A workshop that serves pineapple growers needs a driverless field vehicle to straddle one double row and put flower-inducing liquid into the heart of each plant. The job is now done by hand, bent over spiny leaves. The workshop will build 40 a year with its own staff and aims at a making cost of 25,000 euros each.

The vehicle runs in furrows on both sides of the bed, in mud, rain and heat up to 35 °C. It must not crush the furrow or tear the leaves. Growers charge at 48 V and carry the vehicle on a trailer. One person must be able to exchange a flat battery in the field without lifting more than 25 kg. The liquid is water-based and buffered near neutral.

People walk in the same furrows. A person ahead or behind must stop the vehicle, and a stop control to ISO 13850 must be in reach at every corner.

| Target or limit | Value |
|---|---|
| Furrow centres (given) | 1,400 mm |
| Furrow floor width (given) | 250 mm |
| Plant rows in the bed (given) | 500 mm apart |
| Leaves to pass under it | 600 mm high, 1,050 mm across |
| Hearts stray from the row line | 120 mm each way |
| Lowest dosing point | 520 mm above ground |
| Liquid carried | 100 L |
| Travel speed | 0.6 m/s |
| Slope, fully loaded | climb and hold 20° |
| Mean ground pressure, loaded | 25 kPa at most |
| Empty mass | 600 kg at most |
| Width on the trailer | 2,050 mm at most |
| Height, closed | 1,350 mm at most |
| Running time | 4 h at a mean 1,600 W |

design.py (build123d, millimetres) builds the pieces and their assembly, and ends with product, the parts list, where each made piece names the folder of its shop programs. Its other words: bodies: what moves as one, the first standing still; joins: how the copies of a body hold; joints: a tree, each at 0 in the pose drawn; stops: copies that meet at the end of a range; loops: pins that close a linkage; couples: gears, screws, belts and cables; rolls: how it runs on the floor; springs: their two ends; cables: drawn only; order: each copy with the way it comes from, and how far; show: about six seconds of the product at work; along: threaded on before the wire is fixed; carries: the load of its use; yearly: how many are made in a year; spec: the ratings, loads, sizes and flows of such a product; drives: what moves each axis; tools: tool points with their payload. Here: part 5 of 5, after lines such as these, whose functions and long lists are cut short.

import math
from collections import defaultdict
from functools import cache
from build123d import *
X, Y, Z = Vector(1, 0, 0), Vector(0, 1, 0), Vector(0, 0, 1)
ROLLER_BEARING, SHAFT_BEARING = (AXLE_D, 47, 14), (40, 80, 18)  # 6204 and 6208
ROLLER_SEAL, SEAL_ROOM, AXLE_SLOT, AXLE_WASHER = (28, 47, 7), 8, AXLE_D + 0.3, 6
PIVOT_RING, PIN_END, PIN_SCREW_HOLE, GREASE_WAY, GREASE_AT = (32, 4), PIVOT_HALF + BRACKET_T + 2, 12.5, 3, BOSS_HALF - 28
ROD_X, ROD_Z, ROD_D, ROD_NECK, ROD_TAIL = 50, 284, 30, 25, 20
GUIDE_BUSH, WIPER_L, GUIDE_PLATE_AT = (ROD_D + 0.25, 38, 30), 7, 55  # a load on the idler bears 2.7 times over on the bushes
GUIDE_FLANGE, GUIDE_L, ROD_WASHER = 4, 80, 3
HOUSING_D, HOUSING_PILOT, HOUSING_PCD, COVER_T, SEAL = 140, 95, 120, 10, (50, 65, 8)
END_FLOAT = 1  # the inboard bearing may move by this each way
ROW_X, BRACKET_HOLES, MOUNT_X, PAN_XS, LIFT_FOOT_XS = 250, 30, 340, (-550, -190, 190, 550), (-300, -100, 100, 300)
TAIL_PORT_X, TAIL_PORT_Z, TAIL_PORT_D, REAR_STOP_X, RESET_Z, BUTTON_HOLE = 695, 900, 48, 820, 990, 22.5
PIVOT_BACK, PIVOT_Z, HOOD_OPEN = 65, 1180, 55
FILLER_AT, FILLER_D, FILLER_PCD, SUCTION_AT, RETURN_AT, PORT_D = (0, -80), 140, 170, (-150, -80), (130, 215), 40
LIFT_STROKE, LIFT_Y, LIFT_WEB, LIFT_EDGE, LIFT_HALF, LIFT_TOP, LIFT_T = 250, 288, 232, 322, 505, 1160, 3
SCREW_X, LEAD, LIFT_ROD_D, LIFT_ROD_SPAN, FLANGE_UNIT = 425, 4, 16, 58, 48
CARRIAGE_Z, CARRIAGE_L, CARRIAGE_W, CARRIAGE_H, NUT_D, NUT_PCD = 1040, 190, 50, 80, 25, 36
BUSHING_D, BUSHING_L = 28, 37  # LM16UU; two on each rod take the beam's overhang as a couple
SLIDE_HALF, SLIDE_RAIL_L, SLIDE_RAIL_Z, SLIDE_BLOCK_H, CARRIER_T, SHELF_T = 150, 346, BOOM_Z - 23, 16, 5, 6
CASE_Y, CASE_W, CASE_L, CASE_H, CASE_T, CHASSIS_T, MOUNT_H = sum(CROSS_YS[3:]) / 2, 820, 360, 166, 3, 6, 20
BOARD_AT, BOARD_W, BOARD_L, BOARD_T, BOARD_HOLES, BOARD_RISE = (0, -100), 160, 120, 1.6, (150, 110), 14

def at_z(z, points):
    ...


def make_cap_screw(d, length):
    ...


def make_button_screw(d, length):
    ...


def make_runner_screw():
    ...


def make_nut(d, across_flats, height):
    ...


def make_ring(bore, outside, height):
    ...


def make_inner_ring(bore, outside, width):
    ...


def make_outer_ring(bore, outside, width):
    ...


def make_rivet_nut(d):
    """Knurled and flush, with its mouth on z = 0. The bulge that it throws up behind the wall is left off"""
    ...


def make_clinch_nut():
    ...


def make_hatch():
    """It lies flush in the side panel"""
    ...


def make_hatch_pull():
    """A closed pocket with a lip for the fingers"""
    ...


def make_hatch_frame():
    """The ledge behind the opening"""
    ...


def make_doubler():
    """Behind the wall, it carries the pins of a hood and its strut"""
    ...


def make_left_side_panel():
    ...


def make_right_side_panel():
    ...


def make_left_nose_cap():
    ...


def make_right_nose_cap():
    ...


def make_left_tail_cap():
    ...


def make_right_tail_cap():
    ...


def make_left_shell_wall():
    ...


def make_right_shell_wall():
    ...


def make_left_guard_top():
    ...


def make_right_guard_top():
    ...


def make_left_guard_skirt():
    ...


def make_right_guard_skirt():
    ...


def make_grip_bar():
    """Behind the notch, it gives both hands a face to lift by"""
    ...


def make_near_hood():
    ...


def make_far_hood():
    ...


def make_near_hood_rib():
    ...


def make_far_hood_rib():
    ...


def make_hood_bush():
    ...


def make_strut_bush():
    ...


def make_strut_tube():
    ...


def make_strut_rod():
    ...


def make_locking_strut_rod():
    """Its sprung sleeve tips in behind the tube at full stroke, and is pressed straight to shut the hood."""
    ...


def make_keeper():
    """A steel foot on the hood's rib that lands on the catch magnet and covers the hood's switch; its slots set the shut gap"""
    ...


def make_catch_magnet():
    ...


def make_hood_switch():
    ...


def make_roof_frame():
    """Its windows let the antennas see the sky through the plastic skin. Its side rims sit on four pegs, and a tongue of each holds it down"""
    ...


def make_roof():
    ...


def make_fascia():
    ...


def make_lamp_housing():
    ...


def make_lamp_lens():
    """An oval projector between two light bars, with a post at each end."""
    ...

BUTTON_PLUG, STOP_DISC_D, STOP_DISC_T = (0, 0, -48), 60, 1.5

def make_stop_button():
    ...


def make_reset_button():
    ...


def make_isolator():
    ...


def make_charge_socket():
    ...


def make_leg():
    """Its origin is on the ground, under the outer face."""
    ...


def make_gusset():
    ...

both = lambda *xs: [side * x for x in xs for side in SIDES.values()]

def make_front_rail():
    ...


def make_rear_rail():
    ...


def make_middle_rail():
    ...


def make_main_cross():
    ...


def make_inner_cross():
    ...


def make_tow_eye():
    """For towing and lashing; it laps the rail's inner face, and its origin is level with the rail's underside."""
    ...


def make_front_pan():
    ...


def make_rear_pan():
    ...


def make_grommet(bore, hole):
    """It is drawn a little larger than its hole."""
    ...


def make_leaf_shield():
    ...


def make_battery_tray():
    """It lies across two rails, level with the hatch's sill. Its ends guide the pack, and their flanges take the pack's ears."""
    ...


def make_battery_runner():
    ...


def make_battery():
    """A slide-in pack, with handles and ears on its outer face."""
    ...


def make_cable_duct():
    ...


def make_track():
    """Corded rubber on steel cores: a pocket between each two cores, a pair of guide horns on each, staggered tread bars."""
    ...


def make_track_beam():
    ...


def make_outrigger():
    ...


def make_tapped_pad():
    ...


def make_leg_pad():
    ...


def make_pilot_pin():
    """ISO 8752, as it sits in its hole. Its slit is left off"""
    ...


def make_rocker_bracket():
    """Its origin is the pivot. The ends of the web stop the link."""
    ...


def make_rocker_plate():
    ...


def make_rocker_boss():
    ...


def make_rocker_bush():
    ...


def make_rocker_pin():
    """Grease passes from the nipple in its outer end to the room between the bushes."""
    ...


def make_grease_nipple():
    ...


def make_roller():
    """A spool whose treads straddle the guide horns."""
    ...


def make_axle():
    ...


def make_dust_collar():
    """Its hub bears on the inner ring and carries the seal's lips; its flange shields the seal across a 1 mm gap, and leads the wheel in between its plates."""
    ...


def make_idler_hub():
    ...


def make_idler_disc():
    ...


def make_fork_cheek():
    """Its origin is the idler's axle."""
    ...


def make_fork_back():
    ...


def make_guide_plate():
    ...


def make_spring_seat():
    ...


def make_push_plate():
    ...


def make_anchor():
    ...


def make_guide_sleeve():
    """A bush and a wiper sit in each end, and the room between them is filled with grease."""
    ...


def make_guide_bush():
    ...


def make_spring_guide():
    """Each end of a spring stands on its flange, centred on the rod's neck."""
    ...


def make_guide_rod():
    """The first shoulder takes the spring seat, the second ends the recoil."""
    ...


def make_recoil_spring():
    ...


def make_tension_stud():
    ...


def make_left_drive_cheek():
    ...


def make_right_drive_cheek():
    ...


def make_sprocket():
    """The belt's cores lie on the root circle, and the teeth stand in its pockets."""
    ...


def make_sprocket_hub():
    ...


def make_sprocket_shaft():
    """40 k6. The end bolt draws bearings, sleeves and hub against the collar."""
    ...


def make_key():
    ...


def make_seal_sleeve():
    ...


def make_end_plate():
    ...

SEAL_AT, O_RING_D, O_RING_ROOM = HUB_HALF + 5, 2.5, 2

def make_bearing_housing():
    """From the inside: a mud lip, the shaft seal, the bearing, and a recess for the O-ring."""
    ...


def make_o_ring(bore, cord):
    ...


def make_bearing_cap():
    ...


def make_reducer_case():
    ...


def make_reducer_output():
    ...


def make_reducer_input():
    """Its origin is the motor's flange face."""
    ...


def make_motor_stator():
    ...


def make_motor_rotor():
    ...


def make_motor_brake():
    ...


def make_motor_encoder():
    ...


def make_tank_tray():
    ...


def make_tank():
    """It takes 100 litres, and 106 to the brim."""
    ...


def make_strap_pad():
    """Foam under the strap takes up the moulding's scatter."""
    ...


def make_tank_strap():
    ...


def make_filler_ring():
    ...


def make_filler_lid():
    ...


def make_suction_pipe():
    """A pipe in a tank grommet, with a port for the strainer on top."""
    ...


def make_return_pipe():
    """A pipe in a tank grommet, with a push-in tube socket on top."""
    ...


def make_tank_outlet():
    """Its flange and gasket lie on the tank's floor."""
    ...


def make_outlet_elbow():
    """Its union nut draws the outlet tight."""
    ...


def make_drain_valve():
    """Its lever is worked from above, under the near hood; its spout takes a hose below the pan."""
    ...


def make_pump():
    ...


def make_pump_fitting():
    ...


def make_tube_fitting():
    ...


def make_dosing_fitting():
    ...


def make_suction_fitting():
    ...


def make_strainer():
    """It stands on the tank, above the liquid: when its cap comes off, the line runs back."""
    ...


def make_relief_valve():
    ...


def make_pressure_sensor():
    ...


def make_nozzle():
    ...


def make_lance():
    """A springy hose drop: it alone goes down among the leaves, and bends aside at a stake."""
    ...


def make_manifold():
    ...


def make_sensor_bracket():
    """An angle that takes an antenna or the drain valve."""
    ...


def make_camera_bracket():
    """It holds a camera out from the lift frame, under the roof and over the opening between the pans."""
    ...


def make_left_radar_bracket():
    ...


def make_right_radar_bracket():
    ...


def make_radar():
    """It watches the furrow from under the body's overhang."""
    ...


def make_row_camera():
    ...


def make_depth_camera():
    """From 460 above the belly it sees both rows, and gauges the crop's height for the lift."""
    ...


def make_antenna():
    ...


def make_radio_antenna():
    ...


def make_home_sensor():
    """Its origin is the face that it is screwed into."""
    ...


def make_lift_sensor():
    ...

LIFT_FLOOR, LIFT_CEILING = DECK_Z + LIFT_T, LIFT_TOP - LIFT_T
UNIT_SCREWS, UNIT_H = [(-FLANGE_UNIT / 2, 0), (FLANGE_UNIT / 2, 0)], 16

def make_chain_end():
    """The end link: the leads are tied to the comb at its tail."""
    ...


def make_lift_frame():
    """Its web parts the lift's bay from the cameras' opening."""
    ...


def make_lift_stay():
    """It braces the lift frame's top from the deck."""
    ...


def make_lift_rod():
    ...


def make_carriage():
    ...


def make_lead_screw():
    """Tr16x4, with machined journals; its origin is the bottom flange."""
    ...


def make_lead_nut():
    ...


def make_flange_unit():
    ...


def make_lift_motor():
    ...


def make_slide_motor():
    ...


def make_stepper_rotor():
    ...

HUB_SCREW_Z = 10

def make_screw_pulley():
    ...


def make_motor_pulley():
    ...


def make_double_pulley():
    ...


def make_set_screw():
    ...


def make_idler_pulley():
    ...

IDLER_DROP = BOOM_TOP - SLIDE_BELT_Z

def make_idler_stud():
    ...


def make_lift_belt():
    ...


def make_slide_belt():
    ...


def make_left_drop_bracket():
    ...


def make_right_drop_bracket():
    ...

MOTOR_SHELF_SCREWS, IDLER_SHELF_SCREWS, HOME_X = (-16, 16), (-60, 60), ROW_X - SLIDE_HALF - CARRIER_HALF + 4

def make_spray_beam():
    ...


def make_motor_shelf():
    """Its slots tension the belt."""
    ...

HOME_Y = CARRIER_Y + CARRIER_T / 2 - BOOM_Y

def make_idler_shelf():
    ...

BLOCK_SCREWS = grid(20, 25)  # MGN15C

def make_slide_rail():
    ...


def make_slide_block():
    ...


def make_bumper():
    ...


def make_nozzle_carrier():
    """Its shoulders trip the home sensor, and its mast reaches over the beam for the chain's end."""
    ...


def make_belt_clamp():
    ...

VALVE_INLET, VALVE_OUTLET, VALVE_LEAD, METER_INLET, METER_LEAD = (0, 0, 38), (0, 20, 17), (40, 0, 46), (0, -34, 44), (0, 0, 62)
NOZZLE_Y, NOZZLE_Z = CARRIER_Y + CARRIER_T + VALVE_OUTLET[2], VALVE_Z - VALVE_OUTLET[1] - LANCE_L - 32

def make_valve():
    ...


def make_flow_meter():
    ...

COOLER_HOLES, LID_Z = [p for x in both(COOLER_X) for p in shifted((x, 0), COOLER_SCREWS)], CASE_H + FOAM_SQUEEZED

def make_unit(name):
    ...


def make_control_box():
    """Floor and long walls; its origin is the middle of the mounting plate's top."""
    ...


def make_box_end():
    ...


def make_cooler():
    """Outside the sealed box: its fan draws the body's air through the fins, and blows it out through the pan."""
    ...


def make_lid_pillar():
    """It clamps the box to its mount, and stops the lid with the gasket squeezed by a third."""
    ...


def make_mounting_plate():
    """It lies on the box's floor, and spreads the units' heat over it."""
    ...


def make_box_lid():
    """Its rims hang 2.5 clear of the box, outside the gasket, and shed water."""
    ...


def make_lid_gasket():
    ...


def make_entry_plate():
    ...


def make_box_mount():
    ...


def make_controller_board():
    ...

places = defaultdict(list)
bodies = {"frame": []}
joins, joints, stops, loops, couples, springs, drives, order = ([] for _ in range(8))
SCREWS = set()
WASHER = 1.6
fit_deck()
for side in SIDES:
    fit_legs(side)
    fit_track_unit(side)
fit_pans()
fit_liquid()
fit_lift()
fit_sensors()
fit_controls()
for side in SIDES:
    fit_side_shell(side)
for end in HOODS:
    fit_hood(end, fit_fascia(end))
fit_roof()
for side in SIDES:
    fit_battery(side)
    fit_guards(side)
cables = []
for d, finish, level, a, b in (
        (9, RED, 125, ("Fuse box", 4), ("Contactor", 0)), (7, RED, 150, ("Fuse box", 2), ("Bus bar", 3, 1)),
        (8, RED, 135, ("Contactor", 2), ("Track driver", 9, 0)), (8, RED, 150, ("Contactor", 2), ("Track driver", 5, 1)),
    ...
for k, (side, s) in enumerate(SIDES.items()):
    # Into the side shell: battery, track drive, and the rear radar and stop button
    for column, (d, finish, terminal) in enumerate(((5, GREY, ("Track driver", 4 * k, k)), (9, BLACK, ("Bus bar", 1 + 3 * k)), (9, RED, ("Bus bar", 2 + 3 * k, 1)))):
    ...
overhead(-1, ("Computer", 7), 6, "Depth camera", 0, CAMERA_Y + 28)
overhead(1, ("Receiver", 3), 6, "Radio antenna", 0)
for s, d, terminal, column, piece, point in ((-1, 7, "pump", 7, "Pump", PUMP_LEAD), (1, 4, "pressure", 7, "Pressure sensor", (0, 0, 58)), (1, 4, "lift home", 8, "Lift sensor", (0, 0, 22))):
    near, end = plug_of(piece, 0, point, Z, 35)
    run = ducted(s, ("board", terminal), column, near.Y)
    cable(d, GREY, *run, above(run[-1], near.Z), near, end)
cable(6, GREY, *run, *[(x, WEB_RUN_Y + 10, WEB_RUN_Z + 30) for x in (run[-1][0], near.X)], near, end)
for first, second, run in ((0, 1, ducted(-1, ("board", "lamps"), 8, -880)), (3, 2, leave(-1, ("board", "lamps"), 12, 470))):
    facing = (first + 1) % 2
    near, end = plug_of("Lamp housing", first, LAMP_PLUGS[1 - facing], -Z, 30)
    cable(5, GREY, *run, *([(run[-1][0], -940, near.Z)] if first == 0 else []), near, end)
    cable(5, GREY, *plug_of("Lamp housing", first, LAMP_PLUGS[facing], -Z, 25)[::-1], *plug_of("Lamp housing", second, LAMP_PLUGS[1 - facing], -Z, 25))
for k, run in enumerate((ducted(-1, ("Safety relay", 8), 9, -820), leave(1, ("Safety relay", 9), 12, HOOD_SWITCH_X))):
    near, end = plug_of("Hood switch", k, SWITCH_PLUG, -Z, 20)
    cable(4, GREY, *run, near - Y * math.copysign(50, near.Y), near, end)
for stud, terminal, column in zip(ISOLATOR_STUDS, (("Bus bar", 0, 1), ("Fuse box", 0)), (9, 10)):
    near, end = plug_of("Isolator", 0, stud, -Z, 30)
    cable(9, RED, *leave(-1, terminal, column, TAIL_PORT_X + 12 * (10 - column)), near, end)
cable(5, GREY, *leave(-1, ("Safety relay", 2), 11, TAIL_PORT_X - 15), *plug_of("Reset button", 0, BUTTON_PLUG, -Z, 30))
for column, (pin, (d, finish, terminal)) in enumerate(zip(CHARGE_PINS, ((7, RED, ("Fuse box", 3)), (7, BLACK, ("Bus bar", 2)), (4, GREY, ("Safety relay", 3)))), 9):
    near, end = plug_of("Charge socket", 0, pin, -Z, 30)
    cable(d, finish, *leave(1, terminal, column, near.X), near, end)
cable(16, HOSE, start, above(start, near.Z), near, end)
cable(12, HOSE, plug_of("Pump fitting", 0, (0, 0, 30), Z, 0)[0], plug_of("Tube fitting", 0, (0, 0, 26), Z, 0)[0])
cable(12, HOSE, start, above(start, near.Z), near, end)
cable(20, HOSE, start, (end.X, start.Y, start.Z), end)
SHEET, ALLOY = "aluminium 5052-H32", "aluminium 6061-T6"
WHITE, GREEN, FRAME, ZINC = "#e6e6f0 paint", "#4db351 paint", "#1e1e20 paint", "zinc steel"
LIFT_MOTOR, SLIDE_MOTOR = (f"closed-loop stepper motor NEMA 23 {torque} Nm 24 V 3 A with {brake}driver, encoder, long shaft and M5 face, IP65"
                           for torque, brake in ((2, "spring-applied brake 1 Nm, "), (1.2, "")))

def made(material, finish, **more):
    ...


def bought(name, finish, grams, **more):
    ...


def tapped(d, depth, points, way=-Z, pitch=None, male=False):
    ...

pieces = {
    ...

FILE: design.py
    "Slide motor rotor": bought(SLIDE_MOTOR, "steel", 230),
    "Screw pulley": bought("toothed pulley HTD 5M 20 teeth, bore 12", "aluminium", 28, threads=tapped(4, 6, [(12, 0, HUB_SCREW_Z)], -X)),
    "Motor pulley": bought("toothed pulley HTD 5M 20 teeth, bore 8", "aluminium", 31, threads=tapped(4, 8, [(12, 0, HUB_SCREW_Z)], -X)),
    "Double pulley": bought("double toothed pulley HTD 5M 20 teeth, bore 8", "aluminium", 52, threads=tapped(4, 8, [(12, 0, HUB_SCREW_Z)], -X)),
    "Set screw": {"bought": "ISO4026 M4x5"},
    "Idler pulley": bought("belt idler 30 on ball bearings, with stainless stud M6", "aluminium", 28),
    "Idler stud": bought("belt idler 30 on ball bearings, with stainless stud M6", "stainless steel", 32, material="stainless steel 304", threads=tapped(6, 6, [(0, 0, IDLER_DROP)], Z, male=True)),
    "Lift belt": bought("toothed belt HTD 950-5M-9", "black rubber", 30, material="rubber CR"),
    "Slide belt": bought("toothed belt HTD 980-5M-9", "black rubber", 31, material="rubber CR"),
    "Left drop bracket": made(SHEET, "aluminium"),
    "Right drop bracket": made(SHEET, "aluminium"),
    "Spray beam": made("aluminium 6063-T6", "aluminium"),
    "Motor shelf": made(SHEET, "aluminium"),
    "Idler shelf": made(SHEET, "aluminium", threads=tapped(12, SHELF_T, [(x, HOME_Y, SHELF_T) for x in both(HOME_X)], pitch=1)),
    "Slide rail": bought("linear guide MGN15C, stainless, sealed", "stainless steel", 360),
    "Slide block": bought("linear guide MGN15C, stainless, sealed", "stainless steel", 70, threads=tapped(3, 4, at_z(SLIDE_BLOCK_H, BLOCK_SCREWS))),
    "Bumper": bought("rubber bumper 12x14 with stud M4", "black rubber", 3, threads=tapped(4, 6, [(0, 0, 0)], male=True)),
    "Nozzle carrier": made(SHEET, "aluminium"),
    "Belt clamp": made(SHEET, "aluminium"),
    "Chain end": bought("end link with tie comb, of an energy chain 12x32 R48, 320 long", "black plastic", 55, material="PA6-GF30"),
    "Control box": made(SHEET, FRAME),
    "Box end": made(SHEET, FRAME),
    "Cooler": bought("heat sink 200x200x45 with fan 24 V 6 W IP68, 0.12 K/W", "aluminium", 1850, material="aluminium 6063-T6"),
    "Mounting plate": made(SHEET, "aluminium"),
    "Box lid": made(SHEET, FRAME),
    "Lid pillar": bought("hexagon spacer M6x170, male and female", ZINC, 115, threads=tapped(6, 16, [(0, 0, 0)], male=True) + tapped(6, 14, [(0, 0, LID_Z)])),
    "Sealing washer": bought("bonded sealing washer 6.4x16", "stainless steel", 2),
    "Lid gasket": made("foam", "black foam"),
    "Entry plate": bought("cable entry plate with 25 gripping membranes for 4 to 11 and one for 15 to 19, IP66", "dark grey plastic", 200),
    "Box mount": bought("vibration mount 30x20, stud M6x18 and thread M6", "black rubber", 35, threads=tapped(6, 18, [(0, 0, 0)], male=True) + tapped(6, 9, [(0, 0, MOUNT_H)])),
    "Standoff": {"bought": f"STANDOFF M3x{BOARD_RISE}"},
    "Controller board": made("FR4", "green"),
    "Track driver": bought("brushless motor driver 48 V, 40 A rated, 80 A peak, CAN", "blue paint", 1300),
    "Computer": bought("fanless vision computer 12 V 40 W", "dark grey paint", 1400),
    "Converter 24 V": bought("DC-DC converter 48 V to 24 V 25 A, four fused outputs", "aluminium", 900),
    "Converter 12 V": bought("fused DC-DC converter 24 V to 12 V 8 A", "aluminium", 270),
    "Safety relay": bought("configurable safety relay 24 V, twelve two-channel inputs, monitored reset, CAN status, contacts 25 A", "yellow plastic", 350),
    "Contactor": bought("sealed contactor 48 V 200 A with precharge, coil 24 V", "black plastic", 430),
    "Fuse box": bought("fuse box 58 V with fuses of 125 A, 50 A and 20 A", "black plastic", 260),
    "Receiver": bought("GNSS, inertial and radio-stop receiver 12 V 4 W", "black paint", 250),
    "Distributor": bought("fused distribution block 24 V 25 A with CAN hub", "black plastic", 180),
    "Bus bar": bought("insulated bus bar 250 A", "black plastic", 170),
    **{f"{head} screw M{d}x{length}": {"bought": f"{'ISO4762' if head == 'Cap' else 'ISO7380'} M{d}x{length}", "finish": ZINC} for head, d, length in sorted(SCREWS)},
}
for name in ("Cap screw M4x20", "Locknut M4"):  # inside the tank
    pieces[name].update(material="stainless steel 316", finish="stainless steel")
for name, piece in pieces.items():
    if "bought" not in piece:
        piece["folder"] = name.lower().replace(" ", "_")

if __name__ == "__main__":
    assembly = Compound(children=[
        *[at * make_left_side_panel() for at in places["Left side panel"]],  # Left side panel
        *[at * make_left_nose_cap() for at in places["Left nose cap"]],  # Left nose cap
        *[at * make_left_tail_cap() for at in places["Left tail cap"]],  # Left tail cap
        *[at * make_left_shell_wall() for at in places["Left shell wall"]],  # Left shell wall
        *[at * make_left_guard_skirt() for at in places["Left guard skirt"]],  # Left guard skirt
        *[at * make_left_guard_top() for at in places["Left guard top"]],  # Left guard top
        *[at * make_right_side_panel() for at in places["Right side panel"]],  # Right side panel
        *[at * make_right_nose_cap() for at in places["Right nose cap"]],  # Right nose cap
        *[at * make_right_tail_cap() for at in places["Right tail cap"]],  # Right tail cap
        *[at * make_right_shell_wall() for at in places["Right shell wall"]],  # Right shell wall
        *[at * make_right_guard_skirt() for at in places["Right guard skirt"]],  # Right guard skirt
        *[at * make_right_guard_top() for at in places["Right guard top"]],  # Right guard top
        *[at * make_near_hood() for at in places["Near hood"]],  # Near hood
        *[at * make_far_hood() for at in places["Far hood"]],  # Far hood
        *[at * make_near_hood_rib() for at in places["Near hood rib"]],  # Near hood rib
        *[at * make_far_hood_rib() for at in places["Far hood rib"]],  # Far hood rib
        *[at * make_grip_bar() for at in places["Grip bar"]],  # Grip bar
        *[at * make_roof() for at in places["Roof"]],  # Roof
        *[at * make_roof_frame() for at in places["Roof frame"]],  # Roof frame
        *[at * make_fascia() for at in places["Fascia"]],  # Fascia
        *[at * make_lamp_housing() for at in places["Lamp housing"]],  # Lamp housing
        *[at * make_lamp_lens() for at in places["Lamp lens"]],  # Lamp lens
        *[at * make_stop_button() for at in places["Stop button"]],  # Stop button
        *[at * make_ring(BUTTON_HOLE, STOP_DISC_D, STOP_DISC_T) for at in places["Stop disc"]],  # Stop disc
        *[at * make_reset_button() for at in places["Reset button"]],  # Reset button
        *[at * make_ring(22, 30, 6) for at in places["Stop button nut"]],  # Stop button nut
        *[at * make_hood_bush() for at in places["Hood bush"]],  # Hood bush
        *[at * make_strut_bush() for at in places["Strut bush"]],  # Strut bush
        *[at * make_strut_tube() for at in places["Near strut tube"]],  # Near strut tube
        *[at * make_strut_rod() for at in places["Near strut rod"]],  # Near strut rod
        *[at * make_strut_tube() for at in places["Locking strut tube"]],  # Locking strut tube
        *[at * make_locking_strut_rod() for at in places["Locking strut rod"]],  # Locking strut rod
        *[at * make_strut_tube() for at in places["Far strut tube"]],  # Far strut tube
        *[at * make_strut_rod() for at in places["Far strut rod"]],  # Far strut rod
        *[at * make_hatch() for at in places["Hatch"]],  # Hatch
        *[at * make_hatch_pull() for at in places["Hatch pull"]],  # Hatch pull
        *[at * make_hatch_frame() for at in places["Hatch frame"]],  # Hatch frame
        *[at * make_doubler() for at in places["Doubler"]],  # Doubler
        *[at * make_isolator() for at in places["Isolator"]],  # Isolator
        *[at * make_charge_socket() for at in places["Charge socket"]],  # Charge socket
        *[at * make_ring(TAIL_PORT_D, 60, 8) for at in places["Panel nut"]],  # Panel nut
        *[at * make_rivet_nut(5) for at in places["Rivet nut M5"]],  # Rivet nut M5
        *[at * make_rivet_nut(6) for at in places["Rivet nut M6"]],  # Rivet nut M6
        *[at * make_rivet_nut(8) for at in places["Rivet nut M8"]],  # Rivet nut M8
        *[at * make_keeper() for at in places["Keeper"]],  # Keeper
        *[at * make_catch_magnet() for at in places["Catch magnet"]],  # Catch magnet
        *[at * make_hood_switch() for at in places["Hood switch"]],  # Hood switch
        *[at * make_nut(12, 17, 4) for at in places["Switch nut"]],  # Switch nut
        *[at * make_clinch_nut() for at in places["Clinch nut"]],  # Clinch nut
        *[at * make_ring(6.4, 18, WASHER) for at in places["Wide washer"]],  # Wide washer
        *[at * make_leg() for at in places["Leg"]],  # Leg
        *[at * make_gusset() for at in places["Gusset"]],  # Gusset
        *[at * make_inner_cross() for at in places["Inner cross"]],  # Inner cross
        *[at * make_front_rail() for at in places["Front rail"]],  # Front rail
        *[at * make_middle_rail() for at in places["Middle rail"]],  # Middle rail
        *[at * make_rear_rail() for at in places["Rear rail"]],  # Rear rail
        *[at * make_battery_tray() for at in places["Battery tray"]],  # Battery tray
        *[at * make_battery_runner() for at in places["Battery runner"]],  # Battery runner
        *[at * make_runner_screw() for at in places["Runner screw"]],  # Runner screw
        *[at * make_main_cross() for at in places["Main cross"]],  # Main cross
        *[at * make_tow_eye() for at in places["Tow eye"]],  # Tow eye
        *[at * make_front_pan() for at in places["Front pan"]],  # Front pan
        *[at * make_rear_pan() for at in places["Rear pan"]],  # Rear pan
        *[at * make_leaf_shield() for at in places["Leaf shield"]],  # Leaf shield
        *[at * make_cable_duct() for at in places["Cable duct"]],  # Cable duct
        *[at * make_battery() for at in places["Battery"]],  # Battery
        *[at * make_track() for at in places["Track"]],  # Track
        *[at * make_track_beam() for at in places["Track beam"]],  # Track beam
        *[at * make_outrigger() for at in places["Outrigger"]],  # Outrigger
        *[at * make_tapped_pad() for at in places["Tapped pad"]],  # Tapped pad
        *[at * make_leg_pad() for at in places["Leg pad"]],  # Leg pad
        *[at * make_pilot_pin() for at in places["Pilot pin"]],  # Pilot pin
        *[at * make_rocker_bracket() for at in places["Rocker bracket"]],  # Rocker bracket
        *[at * make_rocker_plate() for at in places["Rocker plate"]],  # Rocker plate
        *[at * make_rocker_boss() for at in places["Rocker boss"]],  # Rocker boss
        *[at * make_rocker_bush() for at in places["Rocker bush"]],  # Rocker bush
        *[at * make_rocker_pin() for at in places["Rocker pin"]],  # Rocker pin
        *[at * make_o_ring(*PIVOT_RING) for at in places["Pivot O-ring"]],  # Pivot O-ring
        *[at * make_grease_nipple() for at in places["Grease nipple"]],  # Grease nipple
        *[at * make_roller() for at in places["Roller"]],  # Roller
        *[at * make_axle() for at in places["Axle"]],  # Axle
        *[at * make_dust_collar() for at in places["Dust collar"]],  # Dust collar
        *[at * make_ring(*ROLLER_SEAL) for at in places["Roller seal"]],  # Roller seal
        *[at * make_inner_ring(*ROLLER_BEARING) for at in places["Roller bearing inner"]],  # Roller bearing inner
        *[at * make_outer_ring(*ROLLER_BEARING) for at in places["Roller bearing outer"]],  # Roller bearing outer
        *[at * make_idler_hub() for at in places["Idler hub"]],  # Idler hub
        *[at * make_idler_disc() for at in places["Idler disc"]],  # Idler disc
        *[at * make_fork_cheek() for at in places["Fork cheek"]],  # Fork cheek
        *[at * make_fork_back() for at in places["Fork back"]],  # Fork back
        *[at * make_guide_rod() for at in places["Guide rod"]],  # Guide rod
        *[at * make_guide_plate() for at in places["Guide plate"]],  # Guide plate
        *[at * make_guide_sleeve() for at in places["Guide sleeve"]],  # Guide sleeve
        *[at * make_guide_bush() for at in places["Guide bush"]],  # Guide bush
        *[at * make_ring(ROD_D, GUIDE_BUSH[1], WIPER_L) for at in places["Rod wiper"]],  # Rod wiper
        *[at * make_anchor() for at in places["Anchor"]],  # Anchor
        *[at * make_spring_seat() for at in places["Spring seat"]],  # Spring seat
        *[at * make_push_plate() for at in places["Push plate"]],  # Push plate
        *[at * make_recoil_spring() for at in places["Recoil spring"]],  # Recoil spring
        *[at * make_spring_guide() for at in places["Spring guide"]],  # Spring guide
        *[at * make_ring(13, 28, ROD_WASHER) for at in places["Rod washer"]],  # Rod washer
        *[at * make_ring(13, 30, AXLE_WASHER) for at in places["Axle washer"]],  # Axle washer
        *[at * make_tension_stud() for at in places["Tension stud"]],  # Tension stud
        *[at * make_nut(16, 24, 14.8) for at in places["Tension nut"]],  # Tension nut
        *[at * make_nut(16, 24, 8) for at in places["Jam nut"]],  # Jam nut
        *[at * make_left_drive_cheek() for at in places["Left drive cheek"]],  # Left drive cheek
        *[at * make_right_drive_cheek() for at in places["Right drive cheek"]],  # Right drive cheek
        *[at * make_sprocket() for at in places["Sprocket"]],  # Sprocket
        *[at * make_sprocket_hub() for at in places["Sprocket hub"]],  # Sprocket hub
        *[at * make_sprocket_shaft() for at in places["Sprocket shaft"]],  # Sprocket shaft
        *[at * make_key() for at in places["Key"]],  # Key
        *[at * make_seal_sleeve() for at in places["Seal sleeve"]],  # Seal sleeve
        *[at * make_ring(70, 79.8, END_FLOAT) for at in places["Bearing shim"]],  # Bearing shim
        *[at * make_end_plate() for at in places["End plate"]],  # End plate
        *[at * make_bearing_housing() for at in places["Bearing housing"]],  # Bearing housing
        *[at * make_bearing_cap() for at in places["Bearing cap"]],  # Bearing cap
        *[at * make_inner_ring(*SHAFT_BEARING) for at in places["Shaft bearing inner"]],  # Shaft bearing inner
        *[at * make_outer_ring(*SHAFT_BEARING) for at in places["Shaft bearing outer"]],  # Shaft bearing outer
        *[at * make_ring(*SEAL) for at in places["Shaft seal"]],  # Shaft seal
        *[at * make_o_ring(SHAFT_BEARING[1], O_RING_D) for at in places["Housing O-ring"]],  # Housing O-ring
        *[at * make_reducer_case() for at in places["Reducer case"]],  # Reducer case
        *[at * make_reducer_output() for at in places["Reducer output"]],  # Reducer output
        *[at * make_reducer_input() for at in places["Reducer input"]],  # Reducer input
        *[at * make_motor_stator() for at in places["Motor stator"]],  # Motor stator
        *[at * make_motor_rotor() for at in places["Motor rotor"]],  # Motor rotor
        *[at * make_motor_brake() for at in places["Motor brake"]],  # Motor brake
        *[at * make_motor_encoder() for at in places["Motor encoder"]],  # Motor encoder
        *[at * make_tank_tray() for at in places["Tank tray"]],  # Tank tray
        *[at * make_tank() for at in places["Tank"]],  # Tank
        *[at * make_strap_pad() for at in places["Strap pad"]],  # Strap pad
        *[at * make_tank_strap() for at in places["Tank strap"]],  # Tank strap
        *[at * make_filler_ring() for at in places["Filler ring"]],  # Filler ring
        *[at * make_filler_lid() for at in places["Filler lid"]],  # Filler lid
        *[at * make_ring(4.3, 12, 1) for at in places["Filler washer"]],  # Filler washer
        *[at * make_nut(4, 7, 5) for at in places["Locknut M4"]],  # Locknut M4
        *[at * make_nut(6, 10, 7) for at in places["Locknut M6"]],  # Locknut M6
        *[at * make_suction_pipe() for at in places["Suction pipe"]],  # Suction pipe
        *[at * make_return_pipe() for at in places["Return pipe"]],  # Return pipe
        *[at * make_grommet(15.6, PORT_D) for at in places["Suction grommet"]],  # Suction grommet
        *[at * make_grommet(15.6, PORT_D) for at in places["Return grommet"]],  # Return grommet
        *[at * make_tank_outlet() for at in places["Tank outlet"]],  # Tank outlet
        *[at * make_outlet_elbow() for at in places["Outlet elbow"]],  # Outlet elbow
        *[at * make_drain_valve() for at in places["Drain valve"]],  # Drain valve
        *[at * make_pump() for at in places["Pump"]],  # Pump
        *[at * make_strainer() for at in places["Strainer"]],  # Strainer
        *[at * make_pump_fitting() for at in places["Pump fitting"]],  # Pump fitting
        *[at * make_suction_fitting() for at in places["Suction fitting"]],  # Suction fitting
        *[at * make_tube_fitting() for at in places["Tube fitting"]],  # Tube fitting
        *[at * make_dosing_fitting() for at in places["Dosing fitting"]],  # Dosing fitting
        *[at * make_manifold() for at in places["Manifold"]],  # Manifold
        *[at * make_relief_valve() for at in places["Relief valve"]],  # Relief valve
        *[at * make_pressure_sensor() for at in places["Pressure sensor"]],  # Pressure sensor
        *[at * make_valve() for at in places["Valve"]],  # Valve
        *[at * make_flow_meter() for at in places["Flow meter"]],  # Flow meter
        *[at * make_lance() for at in places["Lance"]],  # Lance
        *[at * make_nozzle() for at in places["Nozzle"]],  # Nozzle
        *[at * make_sensor_bracket() for at in places["Sensor bracket"]],  # Sensor bracket
        *[at * make_camera_bracket() for at in places["Camera bracket"]],  # Camera bracket
        *[at * make_left_radar_bracket() for at in places["Left radar bracket"]],  # Left radar bracket
        *[at * make_right_radar_bracket() for at in places["Right radar bracket"]],  # Right radar bracket
        *[at * make_row_camera() for at in places["Row camera"]],  # Row camera
        *[at * make_depth_camera() for at in places["Depth camera"]],  # Depth camera
        *[at * make_antenna() for at in places["Antenna"]],  # Antenna
        *[at * make_radio_antenna() for at in places["Radio antenna"]],  # Radio antenna
        *[at * make_radar() for at in places["Radar"]],  # Radar
        *[at * make_home_sensor() for at in places["Home sensor"]],  # Home sensor
        *[at * make_lift_sensor() for at in places["Lift sensor"]],  # Lift sensor
        *[at * make_lift_frame() for at in places["Lift frame"]],  # Lift frame
        *[at * make_lift_stay() for at in places["Lift stay"]],  # Lift stay
        *[at * make_lift_rod() for at in places["Lift rod"]],  # Lift rod
        *[at * make_carriage() for at in places["Carriage"]],  # Carriage
        *[at * make_ring(LIFT_ROD_D + 0.04, BUSHING_D, BUSHING_L) for at in places["Ball bushing"]],  # Ball bushing
        *[at * make_ring(LIFT_ROD_D - 0.5, 26, CARRIAGE_Z - LIFT_STROKE - LIFT_FLOOR) for at in places["Lift buffer"]],  # Lift buffer
        *[at * make_ring(LIFT_ROD_D - 0.5, 26, LIFT_CEILING - CARRIAGE_Z - CARRIAGE_H - 1) for at in places["Top buffer"]],  # Top buffer
        *[at * make_lead_screw() for at in places["Lead screw"]],  # Lead screw
        *[at * make_lead_nut() for at in places["Lead nut"]],  # Lead nut
        *[at * make_flange_unit() for at in places["Flange unit"]],  # Flange unit
        *[at * make_ring(12, 18, UNIT_H - 1) for at in places["Flange unit ring"]],  # Flange unit ring
        *[at * make_lift_motor() for at in places["Lift motor"]],  # Lift motor
        *[at * make_stepper_rotor() for at in places["Lift motor rotor"]],  # Lift motor rotor
        *[at * make_slide_motor() for at in places["Slide motor"]],  # Slide motor
        *[at * make_stepper_rotor() for at in places["Slide motor rotor"]],  # Slide motor rotor
        *[at * make_screw_pulley() for at in places["Screw pulley"]],  # Screw pulley
        *[at * make_motor_pulley() for at in places["Motor pulley"]],  # Motor pulley
        *[at * make_double_pulley() for at in places["Double pulley"]],  # Double pulley
        *[at * make_set_screw() for at in places["Set screw"]],  # Set screw
        *[at * make_idler_pulley() for at in places["Idler pulley"]],  # Idler pulley
        *[at * make_idler_stud() for at in places["Idler stud"]],  # Idler stud
        *[at * make_lift_belt() for at in places["Lift belt"]],  # Lift belt
        *[at * make_slide_belt() for at in places["Slide belt"]],  # Slide belt
        *[at * make_left_drop_bracket() for at in places["Left drop bracket"]],  # Left drop bracket
        *[at * make_right_drop_bracket() for at in places["Right drop bracket"]],  # Right drop bracket
        *[at * make_spray_beam() for at in places["Spray beam"]],  # Spray beam
        *[at * make_motor_shelf() for at in places["Motor shelf"]],  # Motor shelf
        *[at * make_idler_shelf() for at in places["Idler shelf"]],  # Idler shelf
        *[at * make_slide_rail() for at in places["Slide rail"]],  # Slide rail
        *[at * make_slide_block() for at in places["Slide block"]],  # Slide block
        *[at * make_bumper() for at in places["Bumper"]],  # Bumper

        *[at * make_nozzle_carrier() for at in places["Nozzle carrier"]],  # Nozzle carrier
        *[at * make_belt_clamp() for at in places["Belt clamp"]],  # Belt clamp
        *[at * make_chain_end() for at in places["Chain end"]],  # Chain end
        *[at * make_control_box() for at in places["Control box"]],  # Control box
        *[at * make_box_end() for at in places["Box end"]],  # Box end
        *[at * make_cooler() for at in places["Cooler"]],  # Cooler
        *[at * make_mounting_plate() for at in places["Mounting plate"]],  # Mounting plate
        *[at * make_box_lid() for at in places["Box lid"]],  # Box lid
        *[at * make_lid_pillar() for at in places["Lid pillar"]],  # Lid pillar
        *[at * make_ring(6.4, 16, WASHER) for at in places["Sealing washer"]],  # Sealing washer
        *[at * make_lid_gasket() for at in places["Lid gasket"]],  # Lid gasket
        *[at * make_entry_plate() for at in places["Entry plate"]],  # Entry plate
        *[at * make_box_mount() for at in places["Box mount"]],  # Box mount
        *[at * make_ring(3, 4.2, BOARD_RISE) for at in places["Standoff"]],  # Standoff
        *[at * make_controller_board() for at in places["Controller board"]],  # Controller board
        *[at * make_unit("Track driver") for at in places["Track driver"]],  # Track driver
        *[at * make_unit("Computer") for at in places["Computer"]],  # Computer
        *[at * make_unit("Converter 24 V") for at in places["Converter 24 V"]],  # Converter 24 V
        *[at * make_unit("Converter 12 V") for at in places["Converter 12 V"]],  # Converter 12 V
        *[at * make_unit("Safety relay") for at in places["Safety relay"]],  # Safety relay
        *[at * make_unit("Contactor") for at in places["Contactor"]],  # Contactor
        *[at * make_unit("Fuse box") for at in places["Fuse box"]],  # Fuse box
        *[at * make_unit("Receiver") for at in places["Receiver"]],  # Receiver
        *[at * make_unit("Distributor") for at in places["Distributor"]],  # Distributor
        *[at * make_unit("Bus bar") for at in places["Bus bar"]],  # Bus bar
        *[at * make_button_screw(4, 8) for at in places["Button screw M4x8"]],  # Button screw M4x8
        *[at * make_button_screw(6, 10) for at in places["Button screw M6x10"]],  # Button screw M6x10
        *[at * make_button_screw(6, 16) for at in places["Button screw M6x16"]],  # Button screw M6x16
        *[at * make_button_screw(6, 20) for at in places["Button screw M6x20"]],  # Button screw M6x20
        *[at * make_button_screw(6, 25) for at in places["Button screw M6x25"]],  # Button screw M6x25
        *[at * make_button_screw(6, 30) for at in places["Button screw M6x30"]],  # Button screw M6x30
        *[at * make_button_screw(6, 45) for at in places["Button screw M6x45"]],  # Button screw M6x45
        *[at * make_button_screw(8, 16) for at in places["Button screw M8x16"]],  # Button screw M8x16
        *[at * make_button_screw(8, 20) for at in places["Button screw M8x20"]],  # Button screw M8x20
        *[at * make_cap_screw(3, 6) for at in places["Cap screw M3x6"]],  # Cap screw M3x6
        *[at * make_cap_screw(3, 8) for at in places["Cap screw M3x8"]],  # Cap screw M3x8
        *[at * make_cap_screw(3, 10) for at in places["Cap screw M3x10"]],  # Cap screw M3x10
        *[at * make_cap_screw(4, 8) for at in places["Cap screw M4x8"]],  # Cap screw M4x8
        *[at * make_cap_screw(4, 10) for at in places["Cap screw M4x10"]],  # Cap screw M4x10
        *[at * make_cap_screw(4, 12) for at in places["Cap screw M4x12"]],  # Cap screw M4x12
        *[at * make_cap_screw(4, 16) for at in places["Cap screw M4x16"]],  # Cap screw M4x16
        *[at * make_cap_screw(4, 20) for at in places["Cap screw M4x20"]],  # Cap screw M4x20
        *[at * make_cap_screw(4, 35) for at in places["Cap screw M4x35"]],  # Cap screw M4x35
        *[at * make_cap_screw(4, 40) for at in places["Cap screw M4x40"]],  # Cap screw M4x40
        *[at * make_cap_screw(5, 8) for at in places["Cap screw M5x8"]],  # Cap screw M5x8
        *[at * make_cap_screw(5, 12) for at in places["Cap screw M5x12"]],  # Cap screw M5x12
        *[at * make_cap_screw(5, 16) for at in places["Cap screw M5x16"]],  # Cap screw M5x16
        *[at * make_cap_screw(5, 20) for at in places["Cap screw M5x20"]],  # Cap screw M5x20
        *[at * make_cap_screw(5, 25) for at in places["Cap screw M5x25"]],  # Cap screw M5x25
        *[at * make_cap_screw(5, 50) for at in places["Cap screw M5x50"]],  # Cap screw M5x50
        *[at * make_cap_screw(5, 60) for at in places["Cap screw M5x60"]],  # Cap screw M5x60
        *[at * make_cap_screw(6, 10) for at in places["Cap screw M6x10"]],  # Cap screw M6x10
        *[at * make_cap_screw(6, 16) for at in places["Cap screw M6x16"]],  # Cap screw M6x16
        *[at * make_cap_screw(8, 25) for at in places["Cap screw M8x25"]],  # Cap screw M8x25
        *[at * make_cap_screw(8, 40) for at in places["Cap screw M8x40"]],  # Cap screw M8x40
        *[at * make_cap_screw(10, 35) for at in places["Cap screw M10x35"]],  # Cap screw M10x35
        *[at * make_cap_screw(12, 25) for at in places["Cap screw M12x25"]],  # Cap screw M12x25
    ])

product = {
    "name": "Straddling pineapple field robot",
    "yearly": 40,
    "pieces": pieces,
    "bodies": bodies, "joins": joins, "joints": joints, "stops": stops, "loops": loops, "couples": couples, "springs": springs,
    "drives": drives, "cables": cables,
    "order": order,  # weldments are welded in jigs and coated before anything is screwed or riveted to them
    "rolls": {"along": [0, -1, 0], "wheels": []},
    "tools": [{"on": f"Nozzle-{k}", "at": [x, NOZZLE_Y, NOZZLE_Z], "payload_kg": 0.2} for k, x in enumerate(both(ROW_X), 1)],
    "carries": [{"on": ["Tank-1"], "newtons": 1000}],
    "show": [{"light": True, "move": {"lift": -200}, "seconds": 1.5},
             {"move": {"left track": 360, "right track": 360, "roll": 720, "left nozzle": -90, "right nozzle": 110}, "seconds": 1.5, "steady": True},
             {"move": {"left track": 720, "right track": 720, "roll": 1440, "left nozzle": 100, "right nozzle": -80}, "seconds": 1.5, "steady": True},
             {"move": {"lift": 0, "left nozzle": 0, "right nozzle": 0, "near hood": HOOD_OPEN}, "seconds": 1.5}],
    "spec": {"grams": 600000,
             "volts": 48, "watts": 1600, "run_hours": 4,
             "flows": [{"of": "water", "bar": 3, "bore": 2.4, "in": list((meter * Pos(*METER_INLET) * Pos(0, 2, 0)).position), "out": list((nozzle * Pos(0, 0, 30)).position)}
                       for meter, nozzle in zip(places["Flow meter"], places["Nozzle"])],
             "loads": [{"on": "Tank-1", "newtons": 1000}, {"in": "Manifold-1", "bar": 4.8}]},
}
